Dear design office,

We buy equipment for the region's public hospitals by open tender. We plan to order 100 mobile robots a year: a six-axis collaborative arm with a wrist camera on a self-driving base. They will fetch supply boxes at night, when the stores are short of staff.

The boxes are 300 mm wide and 200 mm deep, weigh up to 8 kg and stand on shelves 600 to 1400 mm above the floor. Under each box, between feet 250 mm apart, 10 mm is free. The arm needs 1300 mm of reach and 12 kg of payload, tool included, and must return to a taught point within 0.2 mm of its own foot. Our other tools fit ISO 9409-1-50-4-M6. The robot must not tip at full reach with full load, and nobody will be there to anchor it.

The body must pass 800 mm doors, fit a lift 1100 mm deep, turn round in a 1400 mm corridor and climb ramps of 1 in 12. We want at least 1 m/s on ways that are kept clear, and no more than 260 kg. It runs on 48 V, at 400 W on average, for 4 hours between charges. Our docks charge at 25 A through two spring contacts, 60 mm apart and 215 mm above the floor. These reach 150 mm out of the dock and press with 30 N each.

Staff wipe everything down, so the arm must be IP54. People may walk in at any time: ISO 10218-1 and ISO 3691-4 apply, with an emergency stop in reach from every side.

Price weighs most in the scoring. We aim at 70,000 euro a robot. As a robot-building workshop you have told us that you can put four fitters on this, and 60,000 euro into tooling.

Kind regards,
Head of Equipment Purchasing

The designer's answer:

## What the boxes and ramps ask

- **Shoulder:** 12 kg at 1300 mm gives 12 × 9.81 × 1.30 = 153 N m. The arm's own weight adds about 117, so 270 N m must be held.
- **Wrist:** a box on a fork has its centre up to 358 mm from the wrist's first two axes. That gives 8 × 9.81 × 0.358 = 28 N m, and about 31 with the fork.
- **Ramp, with a box:** 218 × 9.81 / 12 = 178 N, plus about 40 N of rolling drag.
- **Energy:** 400 W × 4 h = 1600 Wh.

## Choices that set the layout

| Question | Chosen | Rejected, and why |
|---|---|---|
| Drive | two wheels on a middle axle, four castors; turning circle 1171 mm | axle 260 mm off the middle, in place of two castors: about 1630 mm, too wide for the corridor |
| Arm's place | middle of the cabinet | 300 mm forward: 45 kg × 9.81 × 0.3 adds 132 N m, and a rear castor lifts |
| Standing still | on castors, wheels braked | powered jacks: stiffer, but four more drives to buy |
| Joint gears | strain wave | planetary: one arcminute of play is 0.38 mm at 1300 mm |
| Arm castings | sand cast | die cast: three housing dies at some 25,000 euro exceed the tooling money |

The arm's foot stands 807 mm up, which puts the shoulder axis at 972 mm, near the middle of the shelves.

## Standing without feet

Robot and load weigh 222 × 9.81 = 2178 N. The tyres take 800 N and the castors 1378 N. At worst the castors trail inward and touch the floor 200 mm from the middle. In a sideways reach two of them then lift at 276 N m, and the robot tips at 436 N m. Full reach sideways asks about 275.

So it stands, but a castor may lose its load in a diagonal reach or when the arm accelerates. If the power fails in a fast move, the slipping shoulder brake can load the base with 484 N m, past the 436: how far it rocks must be worked out, and the slip lowered if need be. Beyond 900 mm from the first axis the controller holds the tool to 1 m/s. That limit is set as a safety function, in the control box's safety board.

## Six joints, three sizes

| Joints | Motor, N m | Ratio | Rated / peak, N m | To hold, N m |
|---|---|---|---|---|
| J1, J2 | 3.1 | 120 | 281 / 353 | 270 (J2) |
| J3 | 1.6 | 100 | 129 / 157 | about 120 |
| J4 to J6 | 0.48 | 100 | 38 / 54 | about 31 |

With the flexspline fixed, the true ratio is one higher: 3.1 × 121 × 0.75 = 281.

All six share one layout. A T-shaped housing takes the reducer, whose crossed roller bearing carries the link. Behind it sit a frameless motor, a pin brake, encoders and the drive board. The shoulder brake slips at 4 × 121 = 484 N m, well above the load. A cable tube turns with the output and keeps the wires off the motor shaft.

Links meet in spigots with radial screws under rubber bands. The upper arm measures 636.1 mm between axes, the forearm 557.9 and the wrist 106, which makes 1300 mm. The upper tube is about 106 mm across at its narrowest, with a 4 mm wall. Even the full 270 N m gives only about 9 N/mm² there.

## Getting under a box

Two flat tines, 4 mm thick and 5 mm with their sleeves, enter the 10 mm gap. The fork is 182 mm wide and passes between the feet. Each tine stands free for 131 mm beyond its gusset, so a box's centre, 100 mm in, lies on it. Each carries 39 N: 39 × 100 / 101 mm³ = 39 N/mm². Only friction holds the box, its centre 31 mm from the tips, so the fork needs a catch that keeps it on when the arm brakes hard. The buyer must say what rim or handle it can grip, and it may weigh about 1 kg: at full stretch box and fork already ask 9.81 × (8 × 1.55 + 1.1 × 1.39) = 137 of the 153 N m that J2 has for its load. The camera finds the box again after the base has stopped or rocked.

## Tyres that keep their grip

At the foot of a ramp the drive wheels must drop about 11 mm (280 × 240 / 520 / 12). Rigid wheels would hang in the air, so each slides 15 mm both ways on ball bushes. Two 162 N springs and the unit's own weight press each tyre down with 400 N. At 11 mm of drop 325 N is left, so the climb needs a friction of 0.34. The motors give 2 × 22 / 0.08 = 550 N.

## People in the way

Two lidars at opposite corners look out 152 to 184 mm above the floor. Standing on the shelf, at 351 to 383 mm, they would look over a person lying down: ISO 3691-4's lying test body is 200 mm thick. At 168 mm that round body is still 2 × √(100² − 68²) = 147 mm across. Each lidar stands on a bent bracket that reaches from the shelf over the fascia and down outside it. Its middle lies 11 mm beyond the base's side and 12 mm beyond its end, so it looks along both. When the front castors reach a ramp's foot, the front lidar is 384 − 240 = 144 mm past it and meets the floor 168 × 12 − 144 = 1872 mm on, so the long field ends at 1.8 m; braking from 1.2 m/s at 1 m/s² takes 1.2² / 2 = 0.72 m of it.

Foam bumpers at 50 to 110 mm cover what lies lower, but only at low speed: a stop from 0.3 m/s should use about 45 of the 60 mm by which they stand out past the cabinet. Reversing, docking and cut-back lidar fields are therefore held to 0.3 m/s. The 45 mm are braking at 1 m/s² alone; the other 15 pass in 50 ms, so a quicker reaction must be shown, or the speed lowered. Two stop buttons sit on the rear panel, and one is sunk in each side near the front.

## Materials and processes at a hundred a year

| Pieces | Material | Process and what it asks |
|---|---|---|
| Joint housings, arm tubes, knuckle | A356, ordered in T6 | sand cast; walls of about 4 mm, openings for the core, machined seats |
| Flanges, motor casings, foot | 6061-T6 | turned, drilled, pockets milled |
| Motor shafts | C45 | turned, hardened under the seal, ground |
| Joint caps, camera shell | PA12 | powder printed; no mould |
| Cabinet and base frame | 6063-T6 profile | sawn; no welding fixture |
| Cabinet panels | stainless 304 | laser cut, brushed, for wiping |
| Chassis plate, brackets | S235 | laser cut, some bent |
| Deck cover, fascias | ABS | vacuum formed; draft of 3 to 5° |
| Gaskets, bands | EPDM | compression moulded |

Aluminium keeps the arm light; iron castings would weigh 2.7 times as much and load the shoulder too. Gears, motors, bearings, castors, battery, sensors and control units are bought.

## Power and wires

A 48 V, 40 Ah battery holds 1920 Wh. The stop circuit cuts the wheel drives by a contactor and the arm's bus in its control box. In the arm, supply, bus and camera wires run from socket block to socket block through tubes of 22, 17 and 12 mm bore. Loops take the twist.

## Building and servicing

Four fitters give about 8.8 working days a robot. Each joint is closed and wired as a unit, then plugged in before its coupling is screwed. Base, cabinet and arm follow in that order. The battery slides out forward once the front lidar with its bracket, bumper, fascia and sensor bracket are off; dowels bring the sensor bracket's depth cameras back to their place, and the lidar's fields are tested afresh.

## Check against the brief

| Target | Verdict |
|---|---|
| 12 kg at 1300 mm | not shown: by the estimated weights J2 has only 4 % in hand, J3 7 %, so the first arm is weighed, and a joint that falls short needs a larger motor and reducer. The hardest full-speed moves may exceed peak torque, so the controller eases them |
| 8 kg boxes, 10 mm gap | not met until the fork has its catch. The 5 mm tines fit under boxes at the shelf's front edge; further in, the gussets under the tines meet the shelf. Can the buyer keep the boxes at the edge? Tines 100 mm longer would ask about 39 N m of a wrist rated for 38 |
| Shelves 600 to 1400 mm | met: at the top shelf the wrist's first axes, at most 574 mm above the shoulder, still reach √(1194² − 574²) = 1047 mm out; the lowest is nearer the shoulder's height |
| 0.2 mm | to be tested |
| No tipping | met at rest, 436 against 275 N m; moving and braking to be worked out, then tested |
| Tool flange | met: four M6 on 50 mm, centring 31.5 mm, pin 6 mm. The camera stands 52 mm past its face, 45 mm off the axis: do the buyer's other tools clear it? |
| 800 mm door, 1100 mm lift | body met: 693 × 984 mm; the arm's folded pose to be tested, and one that keeps a box level to be found |
| 1400 mm turn | body met: 1171 mm |
| Ramp, 1 m/s | met on dry floors: 1.2 m/s on the level; a wet ramp's grip must be measured against the 0.34 |
| 260 kg | met: estimated at 210 kg, 230 with heavier bought units |
| 48 V, 4 h at 400 W | met with a new battery: 4.8 h; at 80 % of its capacity 3.8 h are left, so it must be replaced before that |
| Dock | met: contacts at the given places, 124 mm behind the bumper's face, which leaves 26 of the dock's 150 |
| IP54, both standards | to be tested, once the cap lidar's pedestal is sealed, as its cable hole opens into J1; the lidars look out below the top of a person lying down, 184 against 200 mm; above 0.3 m/s safety rests on the lidars and on clear ways |
| Stops in reach | met: from the front, the side buttons lie 222 mm behind the bumper's face |
| 100 a year, four fitters | to be tested on the first builds |
| 70,000 euro, 60,000 for tooling | not costed, which must be done before release; shared joint design, sand castings, printed caps and sawn profile serve it |

Two more risks remain. The shoulder's motor plug may reach its temperature limit at unbroken rated torque, so J2 gets a heat run on the first arm. Some of the castings may hold small shrinkage voids, so the first ones are X-rayed.

The model that follows still lacks two things, and can't be released without them: a fork that can't lose its box, and the pedestal's seal.

design.py (build123d, millimetres) builds the pieces and their assembly, and ends with product, the parts list, where each made piece names the folder of its shop programs. Its other words: bodies: what moves as one, the first standing still; joins: how the copies of a body hold; joints: a tree, each at 0 in the pose drawn; stops: copies that meet at the end of a range; couples: gears, screws, belts and cables; rolls: how it runs on the floor; springs: their two ends; cables: drawn only; order: each copy with the way it comes from, and how far; show: about six seconds of the product at work; along: threaded on before the wire is fixed; yearly: how many are made in a year; spec: the ratings, loads, sizes and flows of such a product; drives: what moves each axis; tools: tool points with their payload. Part 1 of 5:

FILE: design.py
"""Mobile manipulator: a 12 kg, 1300 mm six-axis cobot with a wrist camera, on a cabinet, on a two-wheel-drive base."""

import math
from collections import defaultdict
from contextlib import contextmanager
from dataclasses import dataclass
from functools import cache, partial

from build123d import *


UP = (Align.CENTER, Align.CENTER, Align.MIN)
DOWN = (Align.CENTER, Align.CENTER, Align.MAX)
CUT = Mode.SUBTRACT
PITCH = {3: 0.5, 4: 0.7, 5: 0.8, 6: 1, 8: 1.25, 10: 1.5}
CLEAR = {3: 3.4, 4: 4.5, 5: 5.5, 6: 6.6, 8: 9, 10: 11}
SUNK_HEAD = 2.24  # ISO 10642: head diameter over thread diameter
SLIP = 0.02  # radial play of a pilot, taken off the shaft
BOND = 0.03  # radial glue line
CLINCH = {4: (5.4, 7.9), 5: (6.4, 8.7)}  # self-clinching nuts: hole, body

# ---------------------------------------------------------------- arm: axes and pose
BASE_TO_SHOULDER = 165.2
UPPER_ARM = 636.1
FOREARM = 557.9
WRIST_OFFSET = 156.3
WRIST_TO_FLANGE = 113.15
POSE = (-31.5, -11.5, 140, -11, 90, -7)  # J1 to J6, from the arm standing straight up
LIMITS = (270, 180, 166, 180, 180, 270)
SPEEDS = (120, 120, 180, 180, 180, 180)
PAYLOAD = 12


@dataclass(frozen=True)
class Coupling:
    """A spigot in a socket, held by radial countersunk screws under a rubber band."""

    name: str
    radius: float  # outside
    seat: float  # radius of socket and spigot
    bore: float  # radius inside the spigot
    land: float  # bright ring between the joint face and the band
    band: float  # width of the band
    screw: int
    screw_length: int
    screws: int
    thick: float  # of the band
    stretch: float  # by which the band's radius is under its groove's

    @property
    def groove(self):
        return self.radius - self.thick

    @property
    def pilot(self):
        return self.seat - 0.06

    @property
    def screw_at(self):
        return self.land + self.band / 2

    @property
    def depth(self):
        return self.land + self.band

    @property
    def notch(self):
        """The floor of the spigot's notch, from the joint face."""
        return self.depth - NOTCH[1] - 0.5


SCREW_SINK = 0.25
PEG = (3, 8)  # the dowel that clocks a coupling, a motor casing or an end shield
NOTCH = (3.1, 4.5)  # for it in a spigot's end: width, depth
LARGE = Coupling("Shoulder", 74, 64, 56, 7, 13.5, 5, 14, 12, 3.2, 1)
MEDIUM = Coupling("Elbow", 58, 49.5, 42.5, 2, 11.5, 4, 12, 12, 3.2, 1)
STOUT = Coupling("Upper arm", 71.5, 64, 56, 7, 13.5, 5, 12, 12, 3.2, 1)
SLIM = Coupling("Forearm", 46, 38, 31.5, 2, 11.5, 4, 12, 8, 2.2, 0.5)
SMALL = Coupling("Wrist", 44, 37, 31.5, 1.5, 9, 3, 10, 8, 2.2, 0.5)

WALL = 4  # of the castings
RUNNING_GAP = 0.5  # between a housing and its output flange
CAP_WALL = 2.5
BOARD_THICKNESS = 1.6
DRIVE_PLATE = 4  # it carries the cable tube's rear bearing and cools the board
PAD_GAP = 1  # between drive plate and board
STAR_THICKNESS = 3
STAR_TEETH = 6
STAR_TOOTH = 4  # height, and width at the root
PIN_LEVEL = 5  # brake pin behind the end shield
PIN_DIAMETER = 3
PIN_STROKE = 4
RING_WIDTH = 2.5  # encoder rings
READER_HEIGHT = 12.5
RING_NUT = (2, 3, 1)  # wall, height, pitch
EAR_PITCH = 19  # screws of brake solenoid and encoder reader
REDUCER_SCREWS = (12, 16)  # in its fixed ring and its output ring
CASING_PLAY = 0.15  # radial, in the housing: the casing is centred by the reducer alone
REGISTER = (1.2, 0.008)  # the casing's spigot in the reducer's back: height, radial play
END_PLAY = 0.03  # of the motor shaft, set by its shim
SHIM_ROOM = 0.8
PEG_ANGLES = (180, 210)  # in the housing's ledge and in the casing's end


@dataclass(frozen=True)
class Drive:
    """One size of joint. z runs along the axis toward the output, from the side port's axis; x runs out of the port."""

    name: str
    coupling: Coupling
    out: float  # joint face of the output flange
    port: float  # joint face of the side port
    neck: float  # radius there
    top: float  # end of the cap
    seam: tuple  # the housing's slanted rim: z opposite the port, z at the port
    sash: tuple  # width of the cap's gasket at the same two places
    crown: tuple  # height of the cap's bevel, radius and depth of its sunk disc
    pillars: tuple  # radius, count, first angle, lengths under the drive plate and over the board, width across the lower ones
    disc: float  # thickness of the output flange
    gear: tuple  # size, ratio, length, thickness of the fixed ring, radius of the output ring, grams, outside diameter
    circles: tuple  # radii of the reducer's fixed and output screws
    screws: tuple  # lengths of these
    motor: tuple  # diameter, stack, length over the windings, stator bore, rotor bore, N m, grams
    bearing: tuple  # name, bore, outside, width
    casing: tuple  # radius, flange, shaft seal's width, end shield
    seal: float  # outside diameter of both shaft seals
    clip: tuple  # DIN 471: thickness, groove's diameter and width, shaft beyond it, lug's height and width, ring's width, plier hole, gap
    hollow: float  # motor shaft's bore
    steady: tuple  # the cable tube's rear bearing: name, bore, outside, width
    angles: tuple  # cable way, motor leads, brake, encoder reader
    star: float  # radius of the brake's star
    torque: tuple  # rated and peak at the joint; slip of the brake at the motor, just under the reducer's momentary limit
    leads: tuple  # diameters of the bus wires, the board's lead and the motor's
    lead_at: float  # radius of the motor's plug
    inlet: tuple  # mouth of the board's bus socket: x, y, the angle that it faces
    sockets: tuple  # the block in the side port

    radius = property(lambda s: s.coupling.radius)
    bore = property(lambda s: s.radius - WALL)
    seat = property(lambda s: s.gear[6] / 2)
    tight = property(lambda s: round(0.01 + s.journal / 2000, 3))  # radial interference on the ground journal
    squeeze = property(lambda s: (-s.sash[0] / 8, -s.sash[1] / 4))  # of the cap's gasket: 11 % where it is wide, 20 % where it is narrow
    floor = property(lambda s: s.out - s.coupling.depth)
    mouth = property(lambda s: s.floor - RUNNING_GAP)
    gear_front = property(lambda s: s.floor - s.disc)
    gear_back = property(lambda s: s.gear_front - s.gear[2])
    ledge = property(lambda s: s.gear_back - s.casing[1])
    ledge_back = property(lambda s: s.ledge - 2 * s.coupling.screw - 3)
    journal = property(lambda s: s.bearing[1] / 2)
    race = property(lambda s: s.bearing[2] / 2)
    front_bearing = property(lambda s: s.gear_back - s.casing[2] - 1 - s.bearing[3])
    overhang = property(lambda s: (s.motor[2] - s.motor[1]) / 2)
    stack_front = property(lambda s: s.front_bearing - 1 - s.overhang)
    stack_back = property(lambda s: s.stack_front - s.motor[1])
    casing_end = property(lambda s: s.stack_back - s.overhang - 2.5)
    shield = property(lambda s: s.casing_end - s.casing[3])
    rear_bearing = property(lambda s: s.shield + 2)
    shield_circle = property(lambda s: (s.motor[0] / 2 + s.casing[0]) / 2)
    register = property(lambda s: s.gear[4] - 2)
    abutment = property(lambda s: s.journal + 1)
    star_front = property(lambda s: s.shield - PIN_LEVEL + STAR_THICKNESS / 2)
    star_back = property(lambda s: s.star_front - STAR_THICKNESS)
    groove_back = property(lambda s: s.star_back - s.clip[2])
    shaft_end = property(lambda s: s.groove_back - s.clip[3])
    plate_front = property(lambda s: s.shield - s.pillars[3])
    plate_back = property(lambda s: s.plate_front - DRIVE_PLATE)
    tube = property(lambda s: s.steady[1] / 2)  # radius of the cable tube's rear seat
    tube_nose = property(lambda s: s.tube - 0.5)
    tube_bore = property(lambda s: s.tube - 1.5)
    tube_shoulder = property(lambda s: s.plate_front + RING_WIDTH + 0.5)
    tube_end = property(lambda s: s.plate_back - RING_NUT[1] - 0.5)
    board = property(lambda s: s.plate_back - PAD_GAP)
    board_top = property(lambda s: s.board - BOARD_THICKNESS)
    board_rim = property(lambda s: s.pillars[0] + 4)
    pillar_top = property(lambda s: s.board_top - s.pillars[4])
    dish = property(lambda s: s.top + s.crown[2])
    brake_at = property(lambda s: s.star + 10)
    reader_at = property(lambda s: s.star + 6)
    way_at = property(lambda s: (s.casing[0] + s.bore) / 2)


# a block of keyed sockets for power, CAN and camera: name, length, height, pitch of the power contacts, their amperes
LARGE_SOCKETS, SMALL_SOCKETS = ("Large", 40, 10, 7.2, 60), ("Small", 26, 8, 5, 30)
SOCKET_SEAT = (12, 1, -3)  # its slot across the motor casing: width, depth, z
SOCKET_FLOOR = 4

SHOULDER = Drive("Shoulder", LARGE, out=99, port=81, neck=72.3, top=-94, seam=(-22, -75), sash=(16, 3), crown=(9, 56, 4), pillars=(62, 4, 45, 16, 25, 8), disc=9,
                 gear=(32, 120, 42, 24, 55, 2970, 142), circles=(66, 50), screws=(40, 20), motor=(85, 30, 41, 63, 51, 3.1, 820), bearing=("6808", 40, 52, 7),
                 casing=(50, 6, 4, 6), seal=50, clip=(1.75, 37.5, 1.85, 3.8, 6, 5, 4.4, 2.5, 5.6), hollow=33, steady=("6705", 25, 32, 4), angles=(0, 90, 180, 270),
                 star=28, torque=(281, 353, 4), leads=(4, 5, 4), lead_at=37.5, inlet=(26, -26, 0), sockets=LARGE_SOCKETS)
ELBOW = Drive("Elbow", MEDIUM, out=75, port=78, neck=57.5, top=-72, seam=(-10, -59), sash=(14, 2.5), crown=(7, 43, 3), pillars=(48, 4, 45, 14, 10, 8), disc=7,
              gear=(25, 100, 34, 19, 42, 1440, 110), circles=(51, 38.5), screws=(30, 16), motor=(70, 23, 33, 51, 40, 1.6, 440), bearing=("6806", 30, 42, 7),
              casing=(42, 4, 4, 5), seal=40, clip=(1.5, 28.6, 1.6, 2.1, 5, 4, 3.5, 2, 4.2), hollow=24, steady=("6704", 20, 27, 4), angles=(0, 90, 180, 270),
              star=27.5, torque=(129, 157, 2), leads=(3, 5, 3.5), lead_at=32, inlet=(14, -25, 0), sockets=LARGE_SOCKETS)
WRIST = Drive("Wrist", SMALL, out=57, port=49, neck=43.7, top=-60, seam=(-4, -46), sash=(11, 2), crown=(4, 31, 1.5), pillars=(35, 3, 0, 13, 10, 5.5), disc=4.5,
              gear=(17, 100, 26, 15, 30, 580, 80), circles=(37, 27), screws=(25, 10), motor=(50, 16, 24, 35, 26, 0.48, 155), bearing=("6704", 20, 27, 4),
              casing=(31.5, 3, 4, 4), seal=26, clip=(1.2, 19, 1.3, 1.5, 4, 4, 2.6, 2, 3.6), hollow=17, steady=("6702", 15, 21, 4), angles=(36, 90, 180, 300),
              star=17.5, torque=(38, 54, 0.6), leads=(3, 3, 3), lead_at=22, inlet=(22, -4, 90), sockets=SMALL_SOCKETS)
CABLE_WAY = 20  # width of the notch in end shield, drive plate and board
LEAD_SLOT = (8, 13, 3.2)  # for the motor's plug: across, along, corner radius
MOTOR_SOCKET = (12, 16, 10)  # its window in the drive plate, and its height under the board
RIM_NOTCHES = (17, 5.5, 6, 9)  # for the wires of brake and reader: how far beside their unit, depth, the two widths
THERMAL_PAD = (26, 42)
BOARD_SPACER = (4.2, 6, 0.09)  # its hole, flange, and the interference that keeps it captive

UPPER_ARM_OFFSET = SHOULDER.out + SHOULDER.port
WRIST_PITCH = WRIST.out + WRIST.port
FOREARM_OFFSET = WRIST_OFFSET - WRIST_PITCH
KNUCKLE_FACE = UPPER_ARM_OFFSET - FOREARM_OFFSET - ELBOW.out
KNUCKLE_PORT = 82
KNUCKLE_ROWS = ((15, 22, 143, 57.5), (30, 19, 150, 56), (45, 15, 142, 53), (60, 12, 122, 50), (75, 10, 107, 48))  # about the crotch: angle, near, far, half width
UPPER_TUBE = UPPER_ARM - SHOULDER.port - ELBOW.port
FOREARM_TUBE = FOREARM - KNUCKLE_PORT - WRIST.port
UPPER_WAIST = ((65, 61.5), (120, 55.5), (200, 53), (300, 53), (390, 54.5))  # distance from the shoulder end, radius
FOREARM_WAIST = ((90, 41), (210, 38.5), (330, 40))
TUBE_EDGE = 0.5

FOOT_HEIGHT = BASE_TO_SHOULDER - SHOULDER.out
FOOT_RADIUS = 104
FOOT_CIRCLE = 88  # radius of the four M10 bolts and two 6 mm pins
FOOT_PAD = 12
FOOT_PIN = (6.05, 7.5, 10)  # width of the two pin seats, length of the slotted one, depth
FOOT_SCOOPS = (76, 32, 50)  # their backs from the axis, width at the bolts and at the cable outlet
FOOT_OUTLET = (38, 20)  # height, diameter
FOOT_EARTH = (99, 6, -125, 9)  # the earthing screw's spot face: from the axis, height, angle, diameter

END_FLOOR = WRIST.out + 3
END_ROOM = 34
LIGHT_RING = (41, 95, 100)  # inner radius, from, to
END_SKIRT = 107
END_CIRCLE = 37.5
LEDS = 8
LED_WINDOW = (16, 4.5)  # width, depth
RING_SEAL = (85, 1, 0.8)  # O-ring between light ring and tool flange: bore, cord, height of its room
TOOL_BOARD = (33, 25, 35)  # radius, radius of its standoffs, their length
TOOL_PILLARS = (60, 180, 300)
END_SOCKETS = (240, 23)  # angle, radius
END_PORTS = ((95, 73, 8), (135, 73, 8), (-62, 76, 8))  # two M8 sockets and the free-drive button: angle, z, diameter
ISO_FLANGE = (63, 50, 31.5, 6)  # ISO 9409-1-50-4-M6: face, circle, centring bore, pin
POD_AT = 75
POD_RADIUS = 30
POD_LEVELS = (48.5, 99, 165)  # top, seam, front
POD_TONGUE = (30, 16, 22, 7.5)  # width, height, its screws from the axis and from the middle
POD_SEAL = (37.5, 2, 1.3, 2.8)  # O-ring round the tongue: from the axis, cord, depth and width of its groove
POD_PLAY = 0.2  # round the tongue in its window
POD_WAY = END_FLOOR + POD_TONGUE[1] / 2
POD_BUTTONS = (68, 85)
CAP_LIDAR = (60, 25, 61, 14)  # diameter and height of its window, and of its lid
CAP_LIDAR_AT = -18  # from J1, away from the upper arm
PEDESTAL = (66, 60, 28, 7)  # side at its foot and at its top, height, corner radius
PEDESTAL_SCOOP = (7, 16)  # at each corner of its foot: radius, height
PEDESTAL_ROOM = 52  # for the lidar's plug

FORK_BACK = -37  # the bracket's outer face, from the tool axis
FORK_BRACKET = (12, 12, 50, 175)  # flange, leg, width, centre of its second face
FORK_HEEL = 10  # radius
FORK_SPOT = (64, 1)  # on the inside of the second face: diameter, depth
BEAM_ANGLE = 45  # of its two screws, on the hole circle of that face
FORK_BEAM = (176, FORK_BRACKET[3] + ISO_FLANGE[1] / 2 * math.cos(math.radians(BEAM_ANGLE)))  # length, z
BEAM_CAP = 3
TINE = (40, 38, 4, 258, 389)  # widths of head and blade, thickness, step, tip
TINE_AT = FORK_BEAM[0] / 2 + BEAM_CAP - TINE[0] / 2  # flush with the beam's cap
TINE_HOLE = 4  # a spare one, between its screws
SLEEVE = 0.5
GUSSET = (45, 40, 4, 6)  # legs, width, wall, flat at the tip behind the tine
GUSSET_BACK = 10  # its tapped wall
GUSSET_SCREW = 23  # the tine's, from the beam

# ---------------------------------------------------------------- cabinet
PROFILE = 40  # slot 8 profile
SLOT = (8.2, 4.5, 20, 12.2)  # opening, lip, width under the lips, depth
CORE_HOLE = 6.8
CABINET_X, CABINET_Y = 300, 390  # half sizes between the posts
CABINET_BOTTOM = 470
PANEL_HEIGHT = 280
PANEL = 2
PANEL_PITCH = (230, 320)
FLOOR_THICKNESS = 4
CABINET_FLOOR = CABINET_BOTTOM + FLOOR_THICKNESS
CABINET_EAVE = CABINET_BOTTOM + PANEL_HEIGHT
CABINET_TOP = CABINET_EAVE + PROFILE
STUD = CABINET_EAVE - CABINET_FLOOR - 2 * PROFILE
STUD_IN, TIE_IN = 30, 130  # a rail's holes from its ends
COLUMN_AT = 110
ARM_PLATE = (270, 15)
ARM_LEVEL = CABINET_TOP + PANEL + ARM_PLATE[1]
CABLE_ENTRY = (6, -166, 26)  # grommet in the top panel
LOOP_PLUG = (-182, -300)
STOP_AT = (200, 660)  # on the rear panel
SIDE_STOP_AT = (-270, 620)  # y, z: sunk in each side panel, near the front
STOP_CUP = (100, 70, 37, 130, 6)  # mouth, floor, depth, flange and its thickness
RESET_AT = 675
BUTTON_HOLE = 22.3
DECK_RAIL = 2 * (CABINET_Y - PROFILE - 1)  # under the top panel's long edges
SPACER_AT = (240, 270)

# ---------------------------------------------------------------- base
SHELL = 3
DECK = (281, 395, 185, 295, 383, 464)  # half width, half length, half width of the nose, half length of the side, bottom, top
DECK_DRAFT = 5
DECK_NOTCH = (96, 9)  # length of its top, height; its ends slant at 45 degrees
DECK_OPENING = (320, 420)
DECK_SCREWS = (150, 335)
DECK_HOLES = (8, 24)  # for these and for the cabinet's spacers
SHELF_TOP = 335
SKIRT_BOTTOM = 45
FASCIA = (289, 372, 212, 290, 270)  # half width, nose, half width of the nose, corner, rear edge
FASCIA_RECESS = (91, 123, 5)  # half widths of its floor and its rim, depth
FASCIA_DRAFT = 3
FASCIA_SCREWS = (175, (160, 225))
EYE = (107, 274, 20, 90, 25)  # depth cameras: x, z, width, length, depth
PORT_PLATE = (154, 72, 215)  # width, height, z
PORT_CORNER = 13
BRACKET_FACE = FASCIA[1] - SHELL - EYE[4]
BRACKET = (380, 318, 3, 42)  # width, top, thickness, foot
BRACKET_SEAT = (6.2, 8)  # for its two dowels: width, length of the slotted one
CHASSIS_BOTTOM, CHASSIS_THICKNESS = 128, 10
CHASSIS_TOP = CHASSIS_BOTTOM + CHASSIS_THICKNESS
SHELF_THICKNESS = 3
TOP_PLATE = (250, 360, 10)
TOP_LEVEL = DECK[5] - SHELL
POST_AT = (135, 170)
PILLAR_AT = (255, 140)
SIDE_SCREWS = (272, (-225, 0, 225))
CHASSIS = (284, BRACKET_FACE - 4, 232, 283)  # half width, half length, half width of the nose, half length of the side
CASTOR_AT = (220, 260)  # as far into the corners as they can swivel inside the skirt
CASTOR = (75, 20, 14, 20, 12)  # its two wheels' diameter and width, the gap between them, trail, axle
CASTOR_PLATE = (100, 85, 5, 80, 60)  # length, width, thickness, and its holes apart to EN 12532
CASTOR_RACE = (72, 18)  # diameter, height
MOTOR_LEAD_AT = (140, 95)
WHEEL = (160, 132, 45, 222)  # tyre, hub, width, inner face
GEARBOX = (92, 12, 78, 64, 50)  # wheel-hub gear, size 64: flange, its thickness, screw circle, the nose with the wheel's bearings, its length
GEAR_OUTPUT = (40, 31.5, 20, 55)  # ISO 9409-1-31.5, with eight M5: face, circle, bore, and how far it stands from the flange
GEAR_RATIO = 20
GEAR_ADAPTER = (62, 40)  # for the motor: side, length
SUN_HUB = (24, 35)  # diameter, and its end from the motor's seat
SUN_COLLAR = (36, 3, 15)  # diameter, from, to
SUN_SLIT = 1
SUN_SCREW_AT = (11, 4.5)  # the seat of its head: from the axis, and from the middle of the slit
SERVO = (60, 100, 54, 22)  # side, length, diameter and height of the encoder's cover
SERVO_FLANGE = (70, 50, 7)  # frame size 60: screw circle, pilot, thickness
WHEEL_ROTOR = (30, 45, 14, 30)  # diameter, length, and those of its shaft end
HUB = (7, 10, 3)  # rim, web, depth of its seat on the gear
TRAVEL = 15  # each way: the foot of a ramp of 1 in 12 takes 11.1
SHELF_POST = SHELF_TOP - SHELF_THICKNESS - CHASSIS_TOP
BRIDGE = 8  # it ties the guide posts' tops, and takes the springs
BRIDGE_LEVEL = SHELF_TOP - SHELF_THICKNESS - BRIDGE
BRIDGE_SCREWS = 50
CARRIER = (178, 36, 96, 184, 36, CHASSIS_TOP + TRAVEL, BRIDGE_LEVEL - TRAVEL)  # inner face, thickness, lower and upper width, bottom, shoulder, top
CARRIER_WEB = (14, 130)  # what is left of its thickness at the gear, and up to what height
SADDLE = (104, 194)  # width and level of the springs' seat between the carrier's two towers
GUIDE_AT, GUIDE = 72, 16
GUIDE_BUSH = (28, 37)  # linear ball bush LM16UU: outside, length
SPRING = (34, 3.5, 16, 178)  # outside, wire, coils, free length: 162 N each, so that the tyres carry a third of the weight
SPRING_AT = 22
SPRING_PILOT = (26, 10, 10, 7)  # diameter, height, and those of its shank
BUMPER = (50, 60, 60, 310, 3)  # bottom, height, how far it stands proud of the cabinet, rear edge, thickness of its carrier
BUMPER_WIDTHS = {"Front bumper": 690, "Rear bumper": 2 * FASCIA[0]}
BUMPER_SCREWS = (168, 36)  # from the middle, and one over the other
BUMPER_BRACKET = (60, 4, 51)  # width, thickness, foot
BUMPER_LEAD = 95
AERIAL = (50, 16)  # diameter, height
AERIAL_AT = (-195, -295)  # under the top plate, behind the plastic deck cover, at the corners that have no lidar
AERIAL_LEAD = (-90, 430)  # its grommet in the waist's end
WAIST_SCREW = 400
LIDAR_AT, LIDAR_TURN = (300, -384), -45  # just outside the base's side and end, so that it looks along both
LIDAR_PLATE = (34, 254, -355, 128, 4)  # width of tongue and leg, their x, the leg's back, length of the tongue, thickness
LIDAR_FOOT = (107, 38, 136)  # width, depth, underside: the lidar looks out below 200, the height of a person lying down
LAMP_AT = (-228, -248)
LAMP = (32, 20, 40)  # the LED unit in its lens
LENS_FOOT = ((-24, 16), (-20, -74), (-4, -74), (27, -16), (27, 16))  # about the lamp; its nose lies over the fascia
LENS_RIM = ((-30, 16), (-30, -56), (14, -56), (29, -38), (29, 16))
LENS = (60, 2.5, 6)  # height, wall, corner radius; its open top lies inside the deck cover
BATTERY = (210, 380, 180)  # behind the front fascia and sensor bracket; it slides out by its handle
BATTERY_TRAY = (150, 3, 105, 10)  # width, thickness, ahead of the battery, behind it
BATTERY_PLUG = (50, 22, 100, 140)  # width, depth, from and to what height
KEEPER = (20, 10, 8.5)  # over the tray's rear tongue: width, height, depth of its rebate
UNITS = {  # on the chassis plate: size, sockets along and across its top, places
    "Wheel servo drive": ((60, 80, 130), (4, 2), ((-155, -250), (155, -250))),
    "Main contactor": ((50, 50, 70), (2, 2), ((-205, -176),)),
    "Battery contactor": ((50, 50, 70), (2, 2), ((205, -176),)),
    "Fuse block": ((50, 80, 60), (3, 4), ((243, -245),)),
    "Negative bar": ((50, 60, 30), (3, 3), ((-243, -245),)),
    "Charge relay": ((50, 40, 50), (3, 1), ((193, -122),)),
    "Navigation computer": ((170, 70, 115), (9, 2), ((-170, 255),)),
    "Safety controller": ((90, 80, 110), (8, 3), ((-5, 255),)),
    "DC converter": ((100, 70, 120), (4, 1), ((125, 255),)),
    "Fuse distributor": ((50, 90, 40), (3, 5), ((240, 240),)),
}
CABINET_UNITS = {  # they pass between the rails
    "Arm control box": ((420, 220, 180), (5, 1), ((0, 262),)),
    "Wireless router": ((110, 80, 35), (6, 1), ((0, -280),)),
}
UNIT_EAR = 9
UNIT_SOCKET = (24, 17, 8, 4)  # largest pitch along, pitch across, height, and height of its floor
CABLE_WELL = (100, 20)  # opening in top plate and cabinet floor: side, corner radius
MOTOR_LEAD_HOLE, LIDAR_LEAD_HOLE, AERIAL_LEAD_HOLE, LAMP_LEAD_HOLE = 24, 14, 14, 10
TIE_SLOTS = ((-75, -25, 25, 75), (198, 212))  # in the shelf, for the ties that keep the harness off the battery


# ---------------------------------------------------------------- features that many pieces share
def section(*corners):
    """Half a section in the XZ plane through (radius, z) corners; a third number breaks that corner."""
    points = []
    for before, here, after in zip(corners[-1:] + corners[:-1], corners, corners[1:] + corners[:1]):
        corner = Vector(here[:2])
        points += [corner + (Vector(other[:2]) - corner).normalized() * here[2] for other in (before, after)] if len(here) > 2 else [corner]
    with BuildSketch(Plane.XZ) as sketch:
        Polygon(*points, align=None)
    return sketch.sketch


def ring(inner, outer, z0, z1, edge=0):
    with BuildPart() as part:
        revolve(section(*[(r, z, edge) if edge else (r, z) for r, z in ((inner, z0), (outer, z0), (outer, z1), (inner, z1))]), Axis.Z)
    return part.part


def drilled(d, depth):
    Cylinder(d / 2, depth, align=DOWN, mode=CUT)


def tapped(d, depth):
    """A blind thread, with its tap drill three pitches deeper."""
    drilled(d, depth)
    drilled(d - PITCH[d], depth + 3 * PITCH[d])


def countersunk(d, depth, sink=0.0):
    head, shank = SUNK_HEAD * d / 2 + sink, CLEAR[d] / 2
    with BuildPart(mode=Mode.PRIVATE) as tool:
        revolve(section((0, 0.1), (head + 0.1, 0.1), (shank, shank - head), (shank, -depth), (0, -depth)), Axis.Z)
    add(tool.part, mode=CUT)


FLIP = Rot(180, 0, 0)
X, Y, Z = Vector(1, 0, 0), Vector(0, 1, 0), Vector(0, 0, 1)


def frame(origin, x, z):
    return Plane(origin, x, z).location


def circle(radius, count, z=0, start=None):
    start = 180 / count if start is None else start
    return [Rot(0, 0, start + 360 * k / count) * Pos(radius, 0, z) for k in range(count)]


def radial(radius, z, angle):
    """A place on a round face, with its z pointing outward."""
    return Rot(0, 0, angle) * Pos(radius, 0, z) * Rot(0, 90, 0)


def corners(x, y, z=0):
    return [Pos(i * x, j * y, z) for i in (-1, 1) for j in (-1, 1)]


def pillars(s, z):
    return circle(s.pillars[0], s.pillars[1], z, s.pillars[2])


def fixed_circle(s, z):
    return circle(s.circles[0], REDUCER_SCREWS[0], z)


def output_circle(s, z):
    return circle(s.circles[1], REDUCER_SCREWS[1], z)


def ledge_peg(s, z):
    return Rot(0, 0, PEG_ANGLES[0]) * Pos(s.circles[0], 0, z)


def shield_peg(s, z):
    return Rot(0, 0, PEG_ANGLES[1]) * Pos(s.shield_circle, 0, z)


def socket_seat(s):
    """On the motor casing, in the side port: its z points out of the port, its y toward the output."""
    return Plane((s.casing[0] - SOCKET_SEAT[1], 0, SOCKET_SEAT[2]), (0, 1, 0), (1, 0, 0)).location


def ears(angle, radius, z):
    return [Rot(0, 0, angle) * Pos(radius, side * EAR_PITCH / 2, z) for side in (-1, 1)]


def coupling_screws(c, radius, face=Pos()):
    """The radial screws of a coupling whose joint face is that place, its z pointing the way the spigot goes in."""
    return [face * radial(radius, c.screw_at, (k + 0.5) * 360 / c.screws) for k in range(c.screws)]


def spigot(c, back=2):
    return section((c.bore, -back), (c.pilot, -back), (c.pilot, c.depth - 0.5, 0.6), (c.bore, c.depth - 0.5))


def spigot_cuts(c, face):
    """Its threads, and the notch that lets it into its socket one way only."""
    with Locations(*coupling_screws(c, c.seat + 0.5, face)):
        drilled(c.screw, c.seat - c.bore + 1)
    with Locations(face * Pos((c.seat + c.bore) / 2, 0, c.notch)):
        Box(c.seat - c.bore + 2, NOTCH[0], NOTCH[1] + 1, align=UP, mode=CUT)


def peg_hole(c, radius, face=Pos()):
    return face * radial(radius, c.notch + PEG[0] / 2 + 0.5, 0)


def socket_holes(c, face):
    with Locations(*coupling_screws(c, c.groove, face)):
        countersunk(c.screw, c.radius - c.seat, SCREW_SINK)
    with Locations(peg_hole(c, c.groove + 0.5, face)):
        drilled(PEG[0], c.groove - c.seat + 1)


def port_face(s):
    return Pos(s.port, 0, 0) * Rot(0, 90, 0)


def slant(s, behind=(0, 0)):
    """The plane of a housing's rim, or one that lies behind it."""
    far, near = s.seam[0] - behind[0], s.seam[1] - behind[1]
    return Plane((0, 0, (far + near) / 2), z_dir=(far - near, 0, 2 * s.radius))


# ---------------------------------------------------------------- joints: housings and caps
@cache
def housing_skin(s):
    with BuildPart() as skin:
        with Locations((0, 0, s.mouth)):
            Cylinder(s.radius, s.mouth - s.top, align=DOWN, rotation=(0, 0, 180))
        with Locations(Rot(0, 90, 0)):
            Cone(s.radius - 2.5, s.neck, s.port, align=UP)
        fillet(skin.edges().filter_by(GeomType.BSPLINE), s.radius / 20)
        split(bisect_by=slant(s))
    return skin.part


@cache
def housing_room(s, stock=0):
    """What the core leaves open: the barrel with its ledge for the reducer, and the side port."""
    c, ledge, past = s.coupling, s.circles[0] - s.coupling.screw - 1, 1
    with BuildPart() as port:
        revolve(section((0, 0), (s.bore - 3, 0), (s.neck - WALL - 1, s.port - WALL - 1, 3), (c.bore, s.port - WALL - 1), (c.bore, s.port + c.depth + past), (0, s.port + c.depth + past)), Axis.Z)
    with BuildPart() as room:
        add(port.part, rotation=(0, 90, 0))
        with Locations((0, 0, s.mouth + past)):
            Cylinder(s.bore - stock if stock else s.seat, s.mouth + past - s.ledge, align=DOWN, rotation=(0, 0, 180))
        with Locations((0, 0, s.ledge)):
            Cylinder(s.bore, s.ledge - s.seam[1] + past, align=DOWN, rotation=(0, 0, 180))
        revolve(section((ledge, s.ledge_back, 1), (s.seat + 1, s.ledge_back), (s.seat + 1, s.ledge), (ledge, s.ledge)), Axis.Z, mode=CUT)
        if stock:
            add(ring(ledge, s.bore - 0.5, s.ledge, s.ledge + stock), mode=CUT)
    return room.part


def housing(s):
    c = s.coupling
    with BuildPart() as part:
        add(housing_skin(s))
        with Locations(port_face(s)):
            add(spigot_solid(c))
        add(housing_room(s), mode=CUT)
        with Locations((0, 0, s.mouth)):
            Cone(s.seat - 0.2, s.seat + 0.8, 1, align=DOWN, mode=CUT)  # lead-in for reducer and seal
        with Locations(*fixed_circle(s, s.ledge)):
            drilled(c.screw, s.ledge - s.ledge_back)
        with Locations(ledge_peg(s, s.ledge)):
            drilled(PEG[0], s.ledge - s.ledge_back)
        spigot_cuts(c, port_face(s))
    return part.part


@cache
def spigot_solid(c):
    with BuildPart() as part:
        revolve(spigot(c), Axis.Z)
    return part.part


def cap(s):
    """A bevelled crown round a sunk disc; the screws lie in notches that are open to the rim."""
    bevel, disc, depth = s.crown
    ridge, floor, wall, seat = disc + bevel / 2, s.dish + CAP_WALL, s.radius - CAP_WALL, s.pillar_top - 3
    with BuildPart() as room:
        revolve(section((0, floor), (ridge, floor), (wall, s.top + bevel + CAP_WALL), (wall, 0), (0, 0)), Axis.Z)
        with BuildSketch(Plane.XY.offset(s.pillar_top)):
            with PolarLocations(s.pillars[0] + 10, *s.pillars[1:3]):
                SlotCenterToCenter(20, 9.6)
        extrude(amount=s.top - s.pillar_top, mode=CUT)
    with BuildPart() as part:
        with BuildSketch(Plane.XZ) as skin:
            Polygon((0, s.dish), (disc - 1.3 * depth, s.dish), (disc, s.top), (ridge, s.top), (s.radius, s.top + bevel), (s.radius, 0), (0, 0), align=None)
            fillet([v for v in skin.vertices() if v.X > disc - 0.1 and v.Y < -1], bevel / 3)
        revolve(axis=Axis.Z)
        add(room.part, mode=CUT)
        split(bisect_by=slant(s, s.sash), keep=Keep.BOTTOM)
        with BuildSketch(Plane.XY.offset(seat)):
            with PolarLocations(s.pillars[0] + 10, *s.pillars[1:3]):
                SlotCenterToCenter(20, 6.6)
        extrude(amount=s.top - seat, mode=CUT)
        with Locations(*pillars(s, s.pillar_top)):
            drilled(CLEAR[3], 3)
    return part.part


def make_lidar_cap():
    s = SHOULDER
    with BuildPart() as part:
        add(cap(s))
        with Locations((0, 0, s.dish + CAP_WALL)):
            with Locations(*[Pos(CAP_LIDAR_AT, 0) * p for p in CAP_LIDAR_SCREWS]):
                drilled(CLEAR[3], CAP_WALL)
            drilled(8, CAP_WALL)
    return part.part


CAP_LIDAR_SCREWS = [Pos(0, side * 23) for side in (-1, 1)]


def make_lidar_pedestal():
    """It stands in the cap's sunk disc, and is relieved where it passes over the disc's rim."""
    (foot, top, height, corner), (scoop, rise), (_, disc, depth) = PEDESTAL, PEDESTAL_SCOOP, SHOULDER.crown
    with BuildPart() as rim:
        revolve(section((disc - 1.3 * depth - 0.5, 0), (SHOULDER.radius, 0), (SHOULDER.radius, depth + 0.3), (disc - 0.2, depth + 0.3)), Axis.Z)
    with BuildPart() as part:
        for side, z in ((foot, 0), (top, height)):
            with BuildSketch(Plane.XY.offset(z)):
                RectangleRounded(side, side, corner)
        loft(ruled=True)
        with BuildSketch() as room:
            Circle(PEDESTAL_ROOM / 2)
            with Locations(*CAP_LIDAR_SCREWS):
                Circle(5, mode=CUT)
            fillet([v for v in room.vertices() if abs(v.Y) > PEDESTAL_ROOM / 2 - 2], 2)
            with Locations(*CAP_LIDAR_SCREWS):
                Circle(CLEAR[3] / 2)
        extrude(amount=height, mode=CUT)
        with Locations(*corners(foot / 2 - 1, foot / 2 - 1)):
            Cylinder(scoop, rise, align=UP, mode=CUT)
        with Locations((-CAP_LIDAR_AT, 0, 0)):
            add(rim.part, mode=CUT)
    return part.part


def make_cap_lidar():
    across, height, _, _ = CAP_LIDAR
    with BuildPart() as part:
        Cylinder(across / 2, height, align=UP)
        with Locations(*[p * FLIP for p in CAP_LIDAR_SCREWS]):
            drilled(3, 7)
    return part.part


def make_cap_lidar_lid():
    _, window, across, height = CAP_LIDAR
    with BuildPart() as part:
        with Locations((0, 0, window)):
            Cylinder(across / 2, height, align=UP)
        fillet(part.edges().group_by(Axis.Z)[-1], 6)
    return part.part


def gasket(s):
    """At its free length: the cap's screws squeeze it against the housing's rim."""
    with BuildPart() as part:
        add(ring(s.bore, s.radius, s.top, 0))
        split(bisect_by=slant(s, s.squeeze), keep=Keep.BOTTOM)
        split(bisect_by=slant(s, s.sash))
    return part.part


def band(c):
    """At its free size, 1 to 2 % under its groove; stretched on, it lies flush."""
    return ring(c.groove - c.stretch, c.radius - c.stretch, c.land, c.depth)


SEAL_CORD = 1.5
SEAL_GROOVE = (1.3, 2.1)  # depth under the housing's bore, width


def output_flange(s):
    c, rim, middle = s.coupling, s.seat - 0.2, s.gear_front + s.disc / 2 - 0.3
    root, half, seal, boss = s.seat - SEAL_GROOVE[0], SEAL_GROOVE[1] / 2, s.seal / 2, s.gear_front - 1 - s.casing[2]
    step = [(rim, s.floor), (c.groove, s.floor)] if c.groove > s.seat else []
    with BuildPart() as part:
        revolve(section((s.tube_nose, s.gear_front, 0.3), (seal - 1, s.gear_front), (seal - 1, s.gear_front - 1), (seal, s.gear_front - 1), (seal, boss, 0.4),
                        (s.race + 1 - SLIP, boss, 0.4), (s.race + 1 - SLIP, s.gear_front), (rim, s.gear_front, 0.3),
                        (rim, middle - half), (root, middle - half), (root, middle + half), (rim, middle + half), *step,
                        (c.groove, s.out - c.land), (c.radius, s.out - c.land, 0.4), (c.radius, s.out, 0.4),
                        (c.seat, s.out, 0.6), (c.seat, s.floor), (s.tube_nose, s.floor, 0.3)), Axis.Z)
        with Locations(*output_circle(s, s.floor)):
            drilled(CLEAR[c.screw], s.disc)
        socket_holes(c, Pos(0, 0, s.out) * FLIP)
    return part.part


# ---------------------------------------------------------------- joints: the drive inside
def motor_casing(s):
    c, outer, stator = s.coupling, s.casing[0], s.motor[0] / 2 + BOND
    seal, lip, pilot, top = s.gear_back - s.casing[2], s.race - 1.5, s.register - REGISTER[1], s.gear_back + REGISTER[0]
    with BuildPart() as part:
        revolve(section((s.seal / 2, top, 0.4), (pilot, top, 0.4), (pilot, s.gear_back), (s.seat - CASING_PLAY, s.gear_back, 0.4), (s.seat - CASING_PLAY, s.ledge, 0.5),
                        (outer, s.ledge), (outer, s.casing_end, 0.3), (stator, s.casing_end, 0.4), (stator, s.stack_front), (stator - 1.2, s.stack_front), (stator - 1.2, s.front_bearing),
                        (s.race, s.front_bearing, 0.4), (s.race, seal - 1), (lip, seal - 1), (lip, seal), (s.seal / 2, seal)), Axis.Z)
        with Locations(*fixed_circle(s, s.gear_back)):
            drilled(CLEAR[c.screw], s.casing[1])
        with Locations(ledge_peg(s, s.gear_back)):
            drilled(CLEAR[3], s.casing[1])
        with Locations(*[p * FLIP for p in circle(s.shield_circle, s.pillars[1], s.casing_end, s.pillars[2])]):
            tapped(3, 8)
        with Locations(shield_peg(s, s.casing_end) * FLIP):
            drilled(PEG[0], PEG[1] - 2)
        with Locations(socket_seat(s)):
            Box(outer, SOCKET_SEAT[0], 2 * SOCKET_SEAT[1], align=UP, mode=CUT)
            drilled(3, outer - stator)
    return part.part


def motor_shaft(s):
    inner, seat, groove = s.hollow / 2, s.motor[4] / 2 - BOND, s.clip[1] / 2
    front, rear = s.gear_back + s.gear[2] / 2, s.rear_bearing + s.bearing[3]
    with BuildPart() as part:
        revolve(section((inner, s.shaft_end, 0.3), (s.journal, s.shaft_end, 0.4), (s.journal, s.groove_back), (groove, s.groove_back), (groove, s.star_back), (s.journal, s.star_back),
                        (s.journal, rear), (s.abutment, rear), (s.abutment, s.stack_back - 0.5), (seat, s.stack_back - 0.5, 0.4),
                        (seat, s.stack_front), (seat + 1.5, s.stack_front), (seat + 1.5, s.stack_front + 2), (s.abutment, s.stack_front + 2), (s.abutment, s.front_bearing),
                        (s.journal, s.front_bearing), (s.journal, front, 0.4), (inner, front, 0.3)), Axis.Z)
    return part.part


def cable_way(s, length=40):
    with BuildSketch() as sketch:
        with Locations(Rot(0, 0, s.angles[0]) * Pos(s.casing[0] + length / 2, 0)):
            RectangleRounded(length, CABLE_WAY, 3.5)
    return sketch.sketch


def lead_place(s, z=0):
    return Rot(0, 0, s.angles[1]) * Pos(s.lead_at, 0, z)


def end_shield(s):
    rim, pilot, boss = s.bore - 1.2, s.motor[0] / 2 + BOND - SLIP, s.race + 2.5
    brake, reader = s.angles[2:]
    top, floor = max(s.rear_bearing + s.bearing[3], s.casing_end + 3), s.rear_bearing - SHIM_ROOM
    with BuildPart() as part:
        revolve(section((s.race - 2, s.shield), (rim, s.shield, 0.3), (rim, s.casing_end, 0.3), (pilot, s.casing_end), (pilot, s.casing_end + 1.5, 0.4), (boss, s.casing_end + 1.5),
                        (boss, top, 0.3), (s.race, top, 0.4), (s.race, floor), (s.race - 2, floor)), Axis.Z)
        extrude(Pos(0, 0, s.shield) * cable_way(s), s.casing[3], dir=(0, 0, 1), mode=CUT)
        with BuildSketch(Plane(lead_place(s, s.shield))):
            RectangleRounded(*LEAD_SLOT)
        extrude(amount=top - s.shield, mode=CUT)
        with Locations(*circle(s.shield_circle, s.pillars[1], s.casing_end, s.pillars[2])):
            drilled(CLEAR[3], s.casing[3])
        with Locations(shield_peg(s, s.casing_end)):
            drilled(PEG[0] + 0.2, s.casing[3])
        with Locations(*pillars(s, top), *ears(brake, s.brake_at, top), *ears(reader, s.reader_at + 5, top)):
            drilled(3, top - s.shield)
    return part.part


def motor_plug(s):
    """It snaps into the end shield and floats there; the board's socket takes it as the board is lowered. Its nose in the socket is left out"""
    across, along, radius = LEAD_SLOT
    front = s.casing_end + 1.5
    with BuildPart() as part:
        with BuildSketch(Plane.XY.offset(s.board + MOTOR_SOCKET[2])):
            RectangleRounded(across - 0.4, along - 0.4, radius - 0.2)
        extrude(amount=s.casing_end - s.board - MOTOR_SOCKET[2])
        with Locations((0, 0, s.casing_end)):
            Box(2.4, along - 0.8, 1.5, align=UP)
        with Locations((0, 0, front)):
            Box(2.4, along + 1.6, 0.7, align=UP)
        with BuildSketch(Plane.YZ):  # barbs
            Polygon((along / 2 + 0.4, s.shield), (-along / 2 - 0.4, s.shield), (0.4 - along / 2, s.shield - 3), (along / 2 - 0.4, s.shield - 3), align=None)
        extrude(amount=1.2, both=True)
        with BuildSketch(Plane.XY.offset(s.board)):
            RectangleRounded(across - 2, along - 2, radius - 1)
        extrude(amount=front + 1 - s.board, mode=CUT)
    return part.part


def brake_star(s):
    """Each flank is undercut, so that it lies flat along the pin that meets it and doesn't push it out."""
    root, half = s.star - STAR_TOOTH, PIN_DIAMETER / 2
    flank = Rot(0, 0, math.degrees(math.asin((STAR_TOOTH / 2 + half) / root)))
    side = [tuple((flank * Pos(r, -half)).position)[:2] for r in (root - 2, s.star + 2)]
    with BuildSketch() as tooth:
        Polygon(*[(x, -y) for x, y in side], *reversed(side), align=None)
    with BuildPart() as part:
        with BuildSketch() as outline:
            Circle(root)
            with PolarLocations(0, STAR_TEETH, 180 / STAR_TEETH):
                add(tooth.sketch)
            Circle(s.star, mode=Mode.INTERSECT)
            fillet([v for v in outline.vertices() if abs(v.Y) > 0.01], 0.6)
            Circle(s.journal + 0.5, mode=CUT)
        extrude(amount=STAR_THICKNESS)
    return part.part


def circlip(s):
    thick, groove, _, _, lug, wide, back, hole, gap = s.clip
    inner, across = groove / 2, (gap + wide) / 2
    with BuildPart() as part:
        with BuildSketch():
            with Locations((0, 0.2 * back)):
                Circle(inner + 0.8 * back)
            with Locations(*[(side * across, -0.6 * inner) for side in (-1, 1)]):
                Rectangle(wide, inner + lug, align=(Align.CENTER, Align.MAX))
            Circle(inner + lug, mode=Mode.INTERSECT)
            Circle(inner, mode=CUT)
            Rectangle(gap, inner + 2 * lug, align=(Align.CENTER, Align.MAX), mode=CUT)
            with Locations(*[(side * across, -math.sqrt((inner + lug - hole) ** 2 - across**2)) for side in (-1, 1)]):
                Circle(hole / 2, mode=CUT)
        extrude(amount=thick)
    return part.part


TUBE_TIGHT = 0.025  # radial, in the output flange


def cable_tube(s):
    """Pressed into the output flange; the ring nut clamps encoder ring and bearing against its rear shoulder."""
    body, nose = s.tube + 0.5, s.tube_nose + TUBE_TIGHT
    with BuildPart() as part:
        revolve(section((s.tube_bore, s.tube_end), (s.tube, s.tube_end, 0.6), (s.tube, s.tube_shoulder), (body, s.tube_shoulder), (body, s.gear_front),
                        (nose, s.gear_front), (nose, s.floor, 0.4), (s.tube_bore, s.floor)), Axis.Z)
    return part.part


def ring_nut(s):
    """Its collar bears on the bearing's inner ring alone."""
    wall, height, _ = RING_NUT
    with BuildPart() as part:
        revolve(section((s.tube, 0), (s.tube + 0.9, 0), (s.tube + 0.9, 0.4), (s.tube + wall, 0.4), (s.tube + wall, height), (s.tube, height)), Axis.Z)
        with Locations(*circle(s.tube + wall, 4, 0, 0)):
            Box(1.6, 3, height, align=UP, mode=CUT)
    return part.part


def rim_places(s):
    """Where the wires of brake and reader come up past drive plate and board."""
    radius = s.board_rim - 2
    return [Rot(0, 0, angle - math.degrees(math.asin(RIM_NOTCHES[0] / radius))) * Pos(radius, 0) for angle in s.angles[2:]]


def plugs(s):
    """The board's sockets. The motor's stands on its underside; the others lie on the side of the cap, each with its mouth along its x."""
    brake, reader = (Pos(0, 0, s.board_top) * p * Pos(-8, 0) for p in rim_places(s))
    return {"motor": lead_place(s, s.board), "bus": Pos(*s.inlet[:2], s.board_top) * Rot(0, 0, s.inlet[2]), "brake": brake, "encoder": reader}


def notched_disc(s):
    with BuildSketch() as outline:
        Circle(s.board_rim)
        add(cable_way(s), mode=CUT)
        for place, width in zip(rim_places(s), RIM_NOTCHES[2:]):
            with Locations(place * Pos(2, 0)):
                RectangleRounded(2 * RIM_NOTCHES[1], width, 2, mode=CUT)
    return outline.sketch


def drive_plate(s):
    with BuildSketch() as outline:
        add(notched_disc(s))
        with Locations(lead_place(s)):
            RectangleRounded(*MOTOR_SOCKET[:2], 2, mode=CUT)
        with Locations(Pos(0, 0, -s.board_top) * plugs(s)["bus"] * Pos(-8.5, 0)):  # for the pins of the bus socket
            RectangleRounded(12, 14, 2, mode=CUT)
    return plate(outline.sketch, DRIVE_PLATE, [(s.steady[2], [Pos()]), (BOARD_SPACER[0], pillars(s, 0))])


def thermal_pad(s):
    """Under the three half bridges, as the board squeezes it."""
    with BuildPart() as part:
        with BuildSketch():
            with Locations(lead_place(s)):
                RectangleRounded(*THERMAL_PAD, 8)
                RectangleRounded(*MOTOR_SOCKET[:2], 2, mode=CUT)
            Circle(s.steady[2] / 2 + 1, mode=CUT)
            with Locations(*pillars(s, 0)):
                Circle(BOARD_SPACER[1] / 2 + 1, mode=CUT)
            add(notched_disc(s), mode=Mode.INTERSECT)
        extrude(amount=PAD_GAP)
    return part.part


def make_board_spacer():
    hole, flange, tight = BOARD_SPACER
    shank = hole + tight
    with BuildPart() as part:
        revolve(section((1.6, -1.5), (shank / 2, -1.5, 0.2), (shank / 2, 0), (flange / 2, 0), (flange / 2, PAD_GAP), (1.6, PAD_GAP)), Axis.Z)
    return part.part


def board_outline(s):
    """Seen from the cap."""
    with BuildSketch() as outline:
        add(mirror(notched_disc(s), Plane.XZ, mode=Mode.PRIVATE))
        Circle(s.tube + RING_NUT[0] + 0.7, mode=CUT)
        with Locations(*pillars(s, 0)):
            Circle(1.6, mode=CUT)
    return outline.sketch


def drive_board(s):
    with BuildPart() as part:
        extrude(board_outline(s), BOARD_THICKNESS, dir=(0, 0, 1))
        with Locations(*[Pos(*point(FLIP * plugs(s)["bus"], (-4.6, side * 2.35, 0))[:2], BOARD_THICKNESS) for side in (-1, 1)]):  # pegs of the bus socket
            drilled(3, BOARD_THICKNESS)
    return part.part


def socket_mouths(sockets):
    """Along a block: plus, minus, CAN and camera."""
    _, length, _, pitch, _ = sockets
    power = -length / 4 - 1.2
    return power - pitch / 2, power + pitch / 2, length / 4 - 1, length / 4 + 3.6


def socket_block(sockets):
    _, length, height, pitch, _ = sockets
    plus, minus, can, camera = socket_mouths(sockets)
    with BuildPart() as part:
        Box(length, SOCKET_SEAT[0] - 0.2, height, align=UP)
        with Locations((0, 0, height)):
            drilled(CLEAR[3], height)
            drilled(5.8, height - SOCKET_FLOOR)
        with BuildSketch(Plane.XY.offset(height)):
            with Locations(((plus + minus) / 2, 0)):
                SlotCenterToCenter(pitch, 0.8 * pitch)
            with Locations((can, 0)):
                Rectangle(3.6, 5)
            with Locations((camera, 0)):
                Circle(1.8)
        extrude(amount=SOCKET_FLOOR - height, mode=CUT)
    return part.part


def flexspline(s):
    """The reducer's fixed member: hat flexspline and the outer ring of its crossed roller bearing."""
    back, cup, hub = s.gear_back, s.race + 3, s.gear[4] + 0.3
    with BuildPart() as part:
        revolve(section((cup, back + 1.5), (s.register, back + 1.5), (s.register, back, 0.3), (s.seat - SLIP, back, 0.5), (s.seat - SLIP, back + s.gear[3], 0.5), (hub, back + s.gear[3]), (hub, back + 3),
                        (cup + 1, back + 3), (cup + 1, s.gear_front - 6), (cup, s.gear_front - 6)), Axis.Z)
        with Locations(*fixed_circle(s, back + s.gear[3])):
            drilled(CLEAR[s.coupling.screw], s.gear[3])
    return part.part


def gear_thread(s):
    return s.screws[1] - s.disc + 2

def circular_spline(s):
    """The reducer's output: circular spline and the inner ring of the crossed roller bearing."""
    back, front = s.gear_back + 3.3, s.gear_front
    with BuildPart() as part:
        revolve(section((s.race + 4.3, back), (s.gear[4], back), (s.gear[4], front, 0.5), (s.race + 1, front, 0.4), (s.race + 1, front - 5), (s.race + 4.3, front - 5)), Axis.Z)
        with Locations(*output_circle(s, front)):
            drilled(s.coupling.screw, gear_thread(s))
    return part.part


def wave_generator(s):
    """Its nose is hardened and ground, as the track of the output flange's seal."""
    bore, back, front, nose, middle = s.journal - s.tight, s.gear_back + 2, s.gear_front - 7, s.gear_front - 0.3, s.gear_back + s.gear[2] / 2
    with BuildPart() as part:
        revolve(section((bore, back, 0.5), (s.journal + 3, back), (s.journal + 3, front - 8), (s.race + 2.8, front - 8), (s.race + 2.8, front), (s.journal, front),
                        (s.journal, nose, 0.7), (s.hollow / 2, nose), (s.hollow / 2, middle), (bore, middle)), Axis.Z)
    return part.part


def stator(s):
    outer, inner, a, b = s.motor[0] / 2, s.motor[3] / 2, s.stack_back, s.stack_front
    with BuildPart() as part:
        revolve(section((inner, a), (inner + 0.5, a), (inner + 0.5, a - s.overhang, 1), (outer - 2.2, a - s.overhang, 1), (outer - 2.2, a), (outer, a),
                        (outer, b), (outer - 2.2, b), (outer - 2.2, b + s.overhang, 1), (inner + 0.5, b + s.overhang, 1), (inner + 0.5, b), (inner, b)), Axis.Z)
    return part.part


def rotor(s):
    return ring(s.motor[4] / 2, s.motor[3] / 2 - 0.6, s.stack_back, s.stack_front)


def ball_track(bearing, play):
    _, bore, outside, width = bearing
    r, middle = (bore + 0.32 * (outside - bore)) / 2 + play, width / 2
    return [(r, 0), (r, middle - 1 - play), (r + 1, middle - 1 - play), (r + 1, middle + 1 + play), (r, middle + 1 + play), (r, width)]


def inner_ring(bearing):
    with BuildPart() as part:
        revolve(section((bearing[1] / 2, bearing[3]), (bearing[1] / 2, 0), *ball_track(bearing, 0)), Axis.Z)
    return part.part


def outer_ring(bearing):
    with BuildPart() as part:
        revolve(section((bearing[2] / 2, bearing[3]), (bearing[2] / 2, 0), *ball_track(bearing, 0.03)), Axis.Z)
    return part.part


def shim(s):
    """Picked at assembly, so that the two outer rings hold the shaft against the wave generator's thrust both ways."""
    return ring(s.race - 2, s.race - 0.1, s.rear_bearing - SHIM_ROOM, s.rear_bearing - END_PLAY)


def shaft_seal(s):
    """Open toward the grease, at +z. One keeps it from the motor, the other out of the hollow shaft and so from brake and encoders."""
    inner, outer, width, leg = s.journal, s.seal / 2, s.casing[2], 1
    with BuildPart() as part:
        revolve(section((inner, 0), (outer, 0, 0.3), (outer, width), (outer - leg, width), (outer - leg, 1), (inner + leg, 1), (inner + leg, width), (inner, width)), Axis.Z)
    return part.part


def output_seal(s):
    with BuildPart() as part:
        Torus(s.seat - SEAL_GROOVE[0] + SEAL_CORD / 2, SEAL_CORD / 2)
    return part.part


def friction_ring(s):
    return ring(s.journal - s.tight, s.journal + 0.5 + s.tight, 0, STAR_THICKNESS)


def motor_ring(s):
    """Its hub stands on the rear bearing's inner ring, and is the shoulder of the brake's star."""
    bore, front, back, hub = s.journal - s.tight, s.shield - 0.5, s.shield - 0.5 - RING_WIDTH, s.journal + 2.5
    with BuildPart() as part:
        revolve(section((bore, s.rear_bearing, 0.3), (s.abutment, s.rear_bearing), (s.abutment, front), (s.star, front, 0.3), (s.star, back, 0.3), (hub, back),
                        (hub, s.star_front), (bore, s.star_front)), Axis.Z)
    return part.part


def output_ring(s):
    """A cup, whose rim reaches past the motor shaft's end to the reader."""
    bore, hub, rim, back = s.tube + 0.005, s.tube + 0.9, s.shield - READER_HEIGHT + RING_WIDTH + 0.5, s.plate_front + 0.5
    with BuildPart() as part:
        revolve(section((bore, s.tube_shoulder), (s.star - 3, s.tube_shoulder), (s.star - 3, rim), (s.star, rim, 0.3), (s.star, back, 0.3), (hub, back),
                        (hub, s.plate_front), (bore, s.plate_front)), Axis.Z)
    return part.part


def guard_ring(s):
    bore = s.tube_bore
    with BuildPart() as part:
        revolve(section((bore - 0.4, -3), (bore, -3), (bore, 0), (s.tube, 0), (s.tube, 1.2, 0.4), (bore - 0.4, 1.2, 0.5)), Axis.Z)
    return part.part


def make_brake_solenoid():
    with BuildPart() as part:
        Box(16, 12, 2 * PIN_LEVEL, align=DOWN)
        Box(7, EAR_PITCH + 6, 3, align=DOWN)
        with Locations(*ears(0, 0, 0)):
            drilled(CLEAR[3], 3)
        with Locations(Pos(-8, 0, -PIN_LEVEL) * Rot(0, -90, 0)):
            drilled(3.1, 5)
        with Locations(Pos(-4, 0, -PIN_LEVEL) * Rot(0, -90, 0)):
            drilled(6.1, 6 + PIN_STROKE)
    return part.part


def make_brake_pin():
    """Drawn pulled back, as it stands while the joint is powered: 0.8 clear of the star. Let go, it reaches 3.2 between the teeth."""
    with BuildPart() as part:
        with Locations(Pos(-9.2, 0, -PIN_LEVEL) * Rot(0, 90, 0)):
            Cylinder(PIN_DIAMETER / 2, 10, align=UP)
        with Locations(Pos(PIN_STROKE - 4, 0, -PIN_LEVEL) * Rot(0, 90, 0)):
            Cylinder(3, 6, align=UP)
    return part.part


def make_encoder_reader():
    with BuildPart() as part:
        with Locations((1.25, 0, 0)):
            Box(13.5, 12, READER_HEIGHT, align=DOWN)
        with Locations((-5.5, 0, -PIN_LEVEL)):  # room for the star's teeth
            Box(2, 12, STAR_THICKNESS + 1, mode=CUT)
        with Locations((5, 0, 0)):
            Box(6, EAR_PITCH + 6, 3, align=DOWN)
        with Locations(*ears(0, 5, 0)):
            drilled(CLEAR[3], 3)
    return part.part


STANDOFFS = {  # thread, length, across flats, stud
    **{f"Plate post M3x{s.pillars[3]}": (3, s.pillars[3], s.pillars[5], 4 if s is WRIST else 5) for s in (SHOULDER, ELBOW, WRIST)},
    "Standoff M3x10": (3, 10, 5.5, 12), "Standoff M3x25": (3, 25, 5.5, 12), "Standoff M3x35": (3, 35, 5.5, 6), "Standoff M5x25": (5, 25, 8, 8),
}


def standoff_thread(d):
    return 1.5 * d + 3


def standoff(name):
    d, length, across, stud = STANDOFFS[name]
    with BuildPart() as part:
        with BuildSketch():
            RegularPolygon(across / 2, 6, major_radius=False)
        extrude(amount=length)
        Cylinder(d / 2, stud, align=DOWN)
        with Locations((0, 0, length)):
            drilled(d, standoff_thread(d))
    return part.part


# ---------------------------------------------------------------- links
def tube_line(length, first, waist, last, inset=0):
    """The waisted line of an arm tube, between its two bands."""
    return [(first.radius - 0.3 - inset, first.depth), *[(r - inset, z) for z, r in waist], (last.radius - 0.3 - inset, length - last.depth)]


def tube_end(c):
    """The bright ring, with its edges broken, and the band's seat."""
    return [(c.radius - TUBE_EDGE, 0), (c.radius, TUBE_EDGE), (c.radius, c.land - TUBE_EDGE), (c.radius - TUBE_EDGE, c.land), (c.groove, c.land), (c.groove, c.depth)]


def tube_skin(length, first, waist, last, stock=0):
    line = tube_line(length, first, waist, last)
    start = [(first.radius + stock, -3 * stock), (first.radius + stock, first.depth - 2)] if stock else tube_end(first)
    end = [(last.radius + stock, length - last.depth + 2), (last.radius + stock, length + 3 * stock)] if stock else [(r, length - z) for r, z in reversed(tube_end(last))]
    with BuildPart() as part:
        with BuildSketch(Plane.XZ):
            with BuildLine():
                Spline(*line)
                Polyline(line[-1], *end, (0, length + 3 * stock), (0, -3 * stock), *start, line[0])
            make_face()
        revolve(axis=Axis.Z)
    return part.part


def tube_room(length, first, waist, last, stock=0):
    line = tube_line(length, first, waist, last, WALL)
    curve = Edge.make_spline([Vector(p) for p in line])
    line = [curve.position_at(0.05 + 0.9 * k / 8) for k in range(9)]
    seats = [[(c.seat + 0.6 * (not stock) - stock, 0), (c.seat - stock, 0.6), (c.seat - stock, c.depth + 2), *[(c.seat, c.depth + 2)] * bool(stock)] for c in (first, last)]
    with BuildPart() as part:
        with BuildSketch(Plane.XZ):
            with BuildLine():
                Spline(*line)
                Polyline(line[-1], *[(r, length - z) for r, z in reversed(seats[1])], (0, length), (0, 0), *seats[0], line[0])
            make_face()
        revolve(axis=Axis.Z)
    return part.part


def arm_tube(length, first, waist, last):
    with BuildPart() as part:
        add(tube_skin(length, first, waist, last))
        add(tube_room(length, first, waist, last), mode=CUT)
        socket_holes(first, Pos())
        socket_holes(last, Pos(0, 0, length) * FLIP)
    return part.part


UPPER_ARM_SHAPE = (UPPER_TUBE, STOUT, UPPER_WAIST, MEDIUM)
FOREARM_SHAPE = (FOREARM_TUBE, SLIM, FOREARM_WAIST, SMALL)
KNUCKLE_ENDS = ((MEDIUM, Pos(0, 0, KNUCKLE_FACE)), (SLIM, Pos(KNUCKLE_PORT, 0, 0) * Rot(0, 90, 0)))


def make_upper_arm_tube():
    return arm_tube(*UPPER_ARM_SHAPE)


def make_forearm_tube():
    return arm_tube(*FOREARM_SHAPE)


@cache
def knuckle_skin(inset=0):
    a, b = MEDIUM.radius - 0.3, SLIM.radius - 0.3
    rows = ((0, KNUCKLE_PORT - a, KNUCKLE_PORT + a, a), *KNUCKLE_ROWS, (90, KNUCKLE_FACE - b, KNUCKLE_FACE + b, b))
    with BuildPart() as part:
        for angle, near, far, half in rows:
            away = Vector(-math.cos(math.radians(angle)), 0, -math.sin(math.radians(angle)))
            middle = Vector(KNUCKLE_PORT, 0, KNUCKLE_FACE) + away * (near + far) / 2
            with BuildSketch(Plane(middle, -away, away.cross(Vector(0, 1, 0)))):
                Ellipse((far - near) / 2 - inset, half - inset - 0.01)
        loft()
    return part.part


@cache
def knuckle_room():
    with BuildPart() as part:
        add(knuckle_skin(WALL + 0.5))
        for c, face in KNUCKLE_ENDS:
            split(bisect_by=Plane(face).offset(-WALL - 1), keep=Keep.BOTTOM)
        for c, face in KNUCKLE_ENDS:
            with Locations(face * Pos(0, 0, -WALL - 3)):
                Cylinder(c.bore, WALL + 4 + c.depth, align=UP)
    return part.part


def make_elbow_knuckle():
    with BuildPart() as part:
        add(knuckle_skin())
        for c, face in KNUCKLE_ENDS:
            with Locations(face):
                add(spigot_solid(c))
        add(knuckle_room(), mode=CUT)
        for c, face in KNUCKLE_ENDS:
            spigot_cuts(c, face)
    return part.part


FOOT_OUTLET_PLACE = radial(FOOT_SCOOPS[0], FOOT_OUTLET[0], -90)
FOOT_EARTH_PLACE = radial(*FOOT_EARTH[:3])
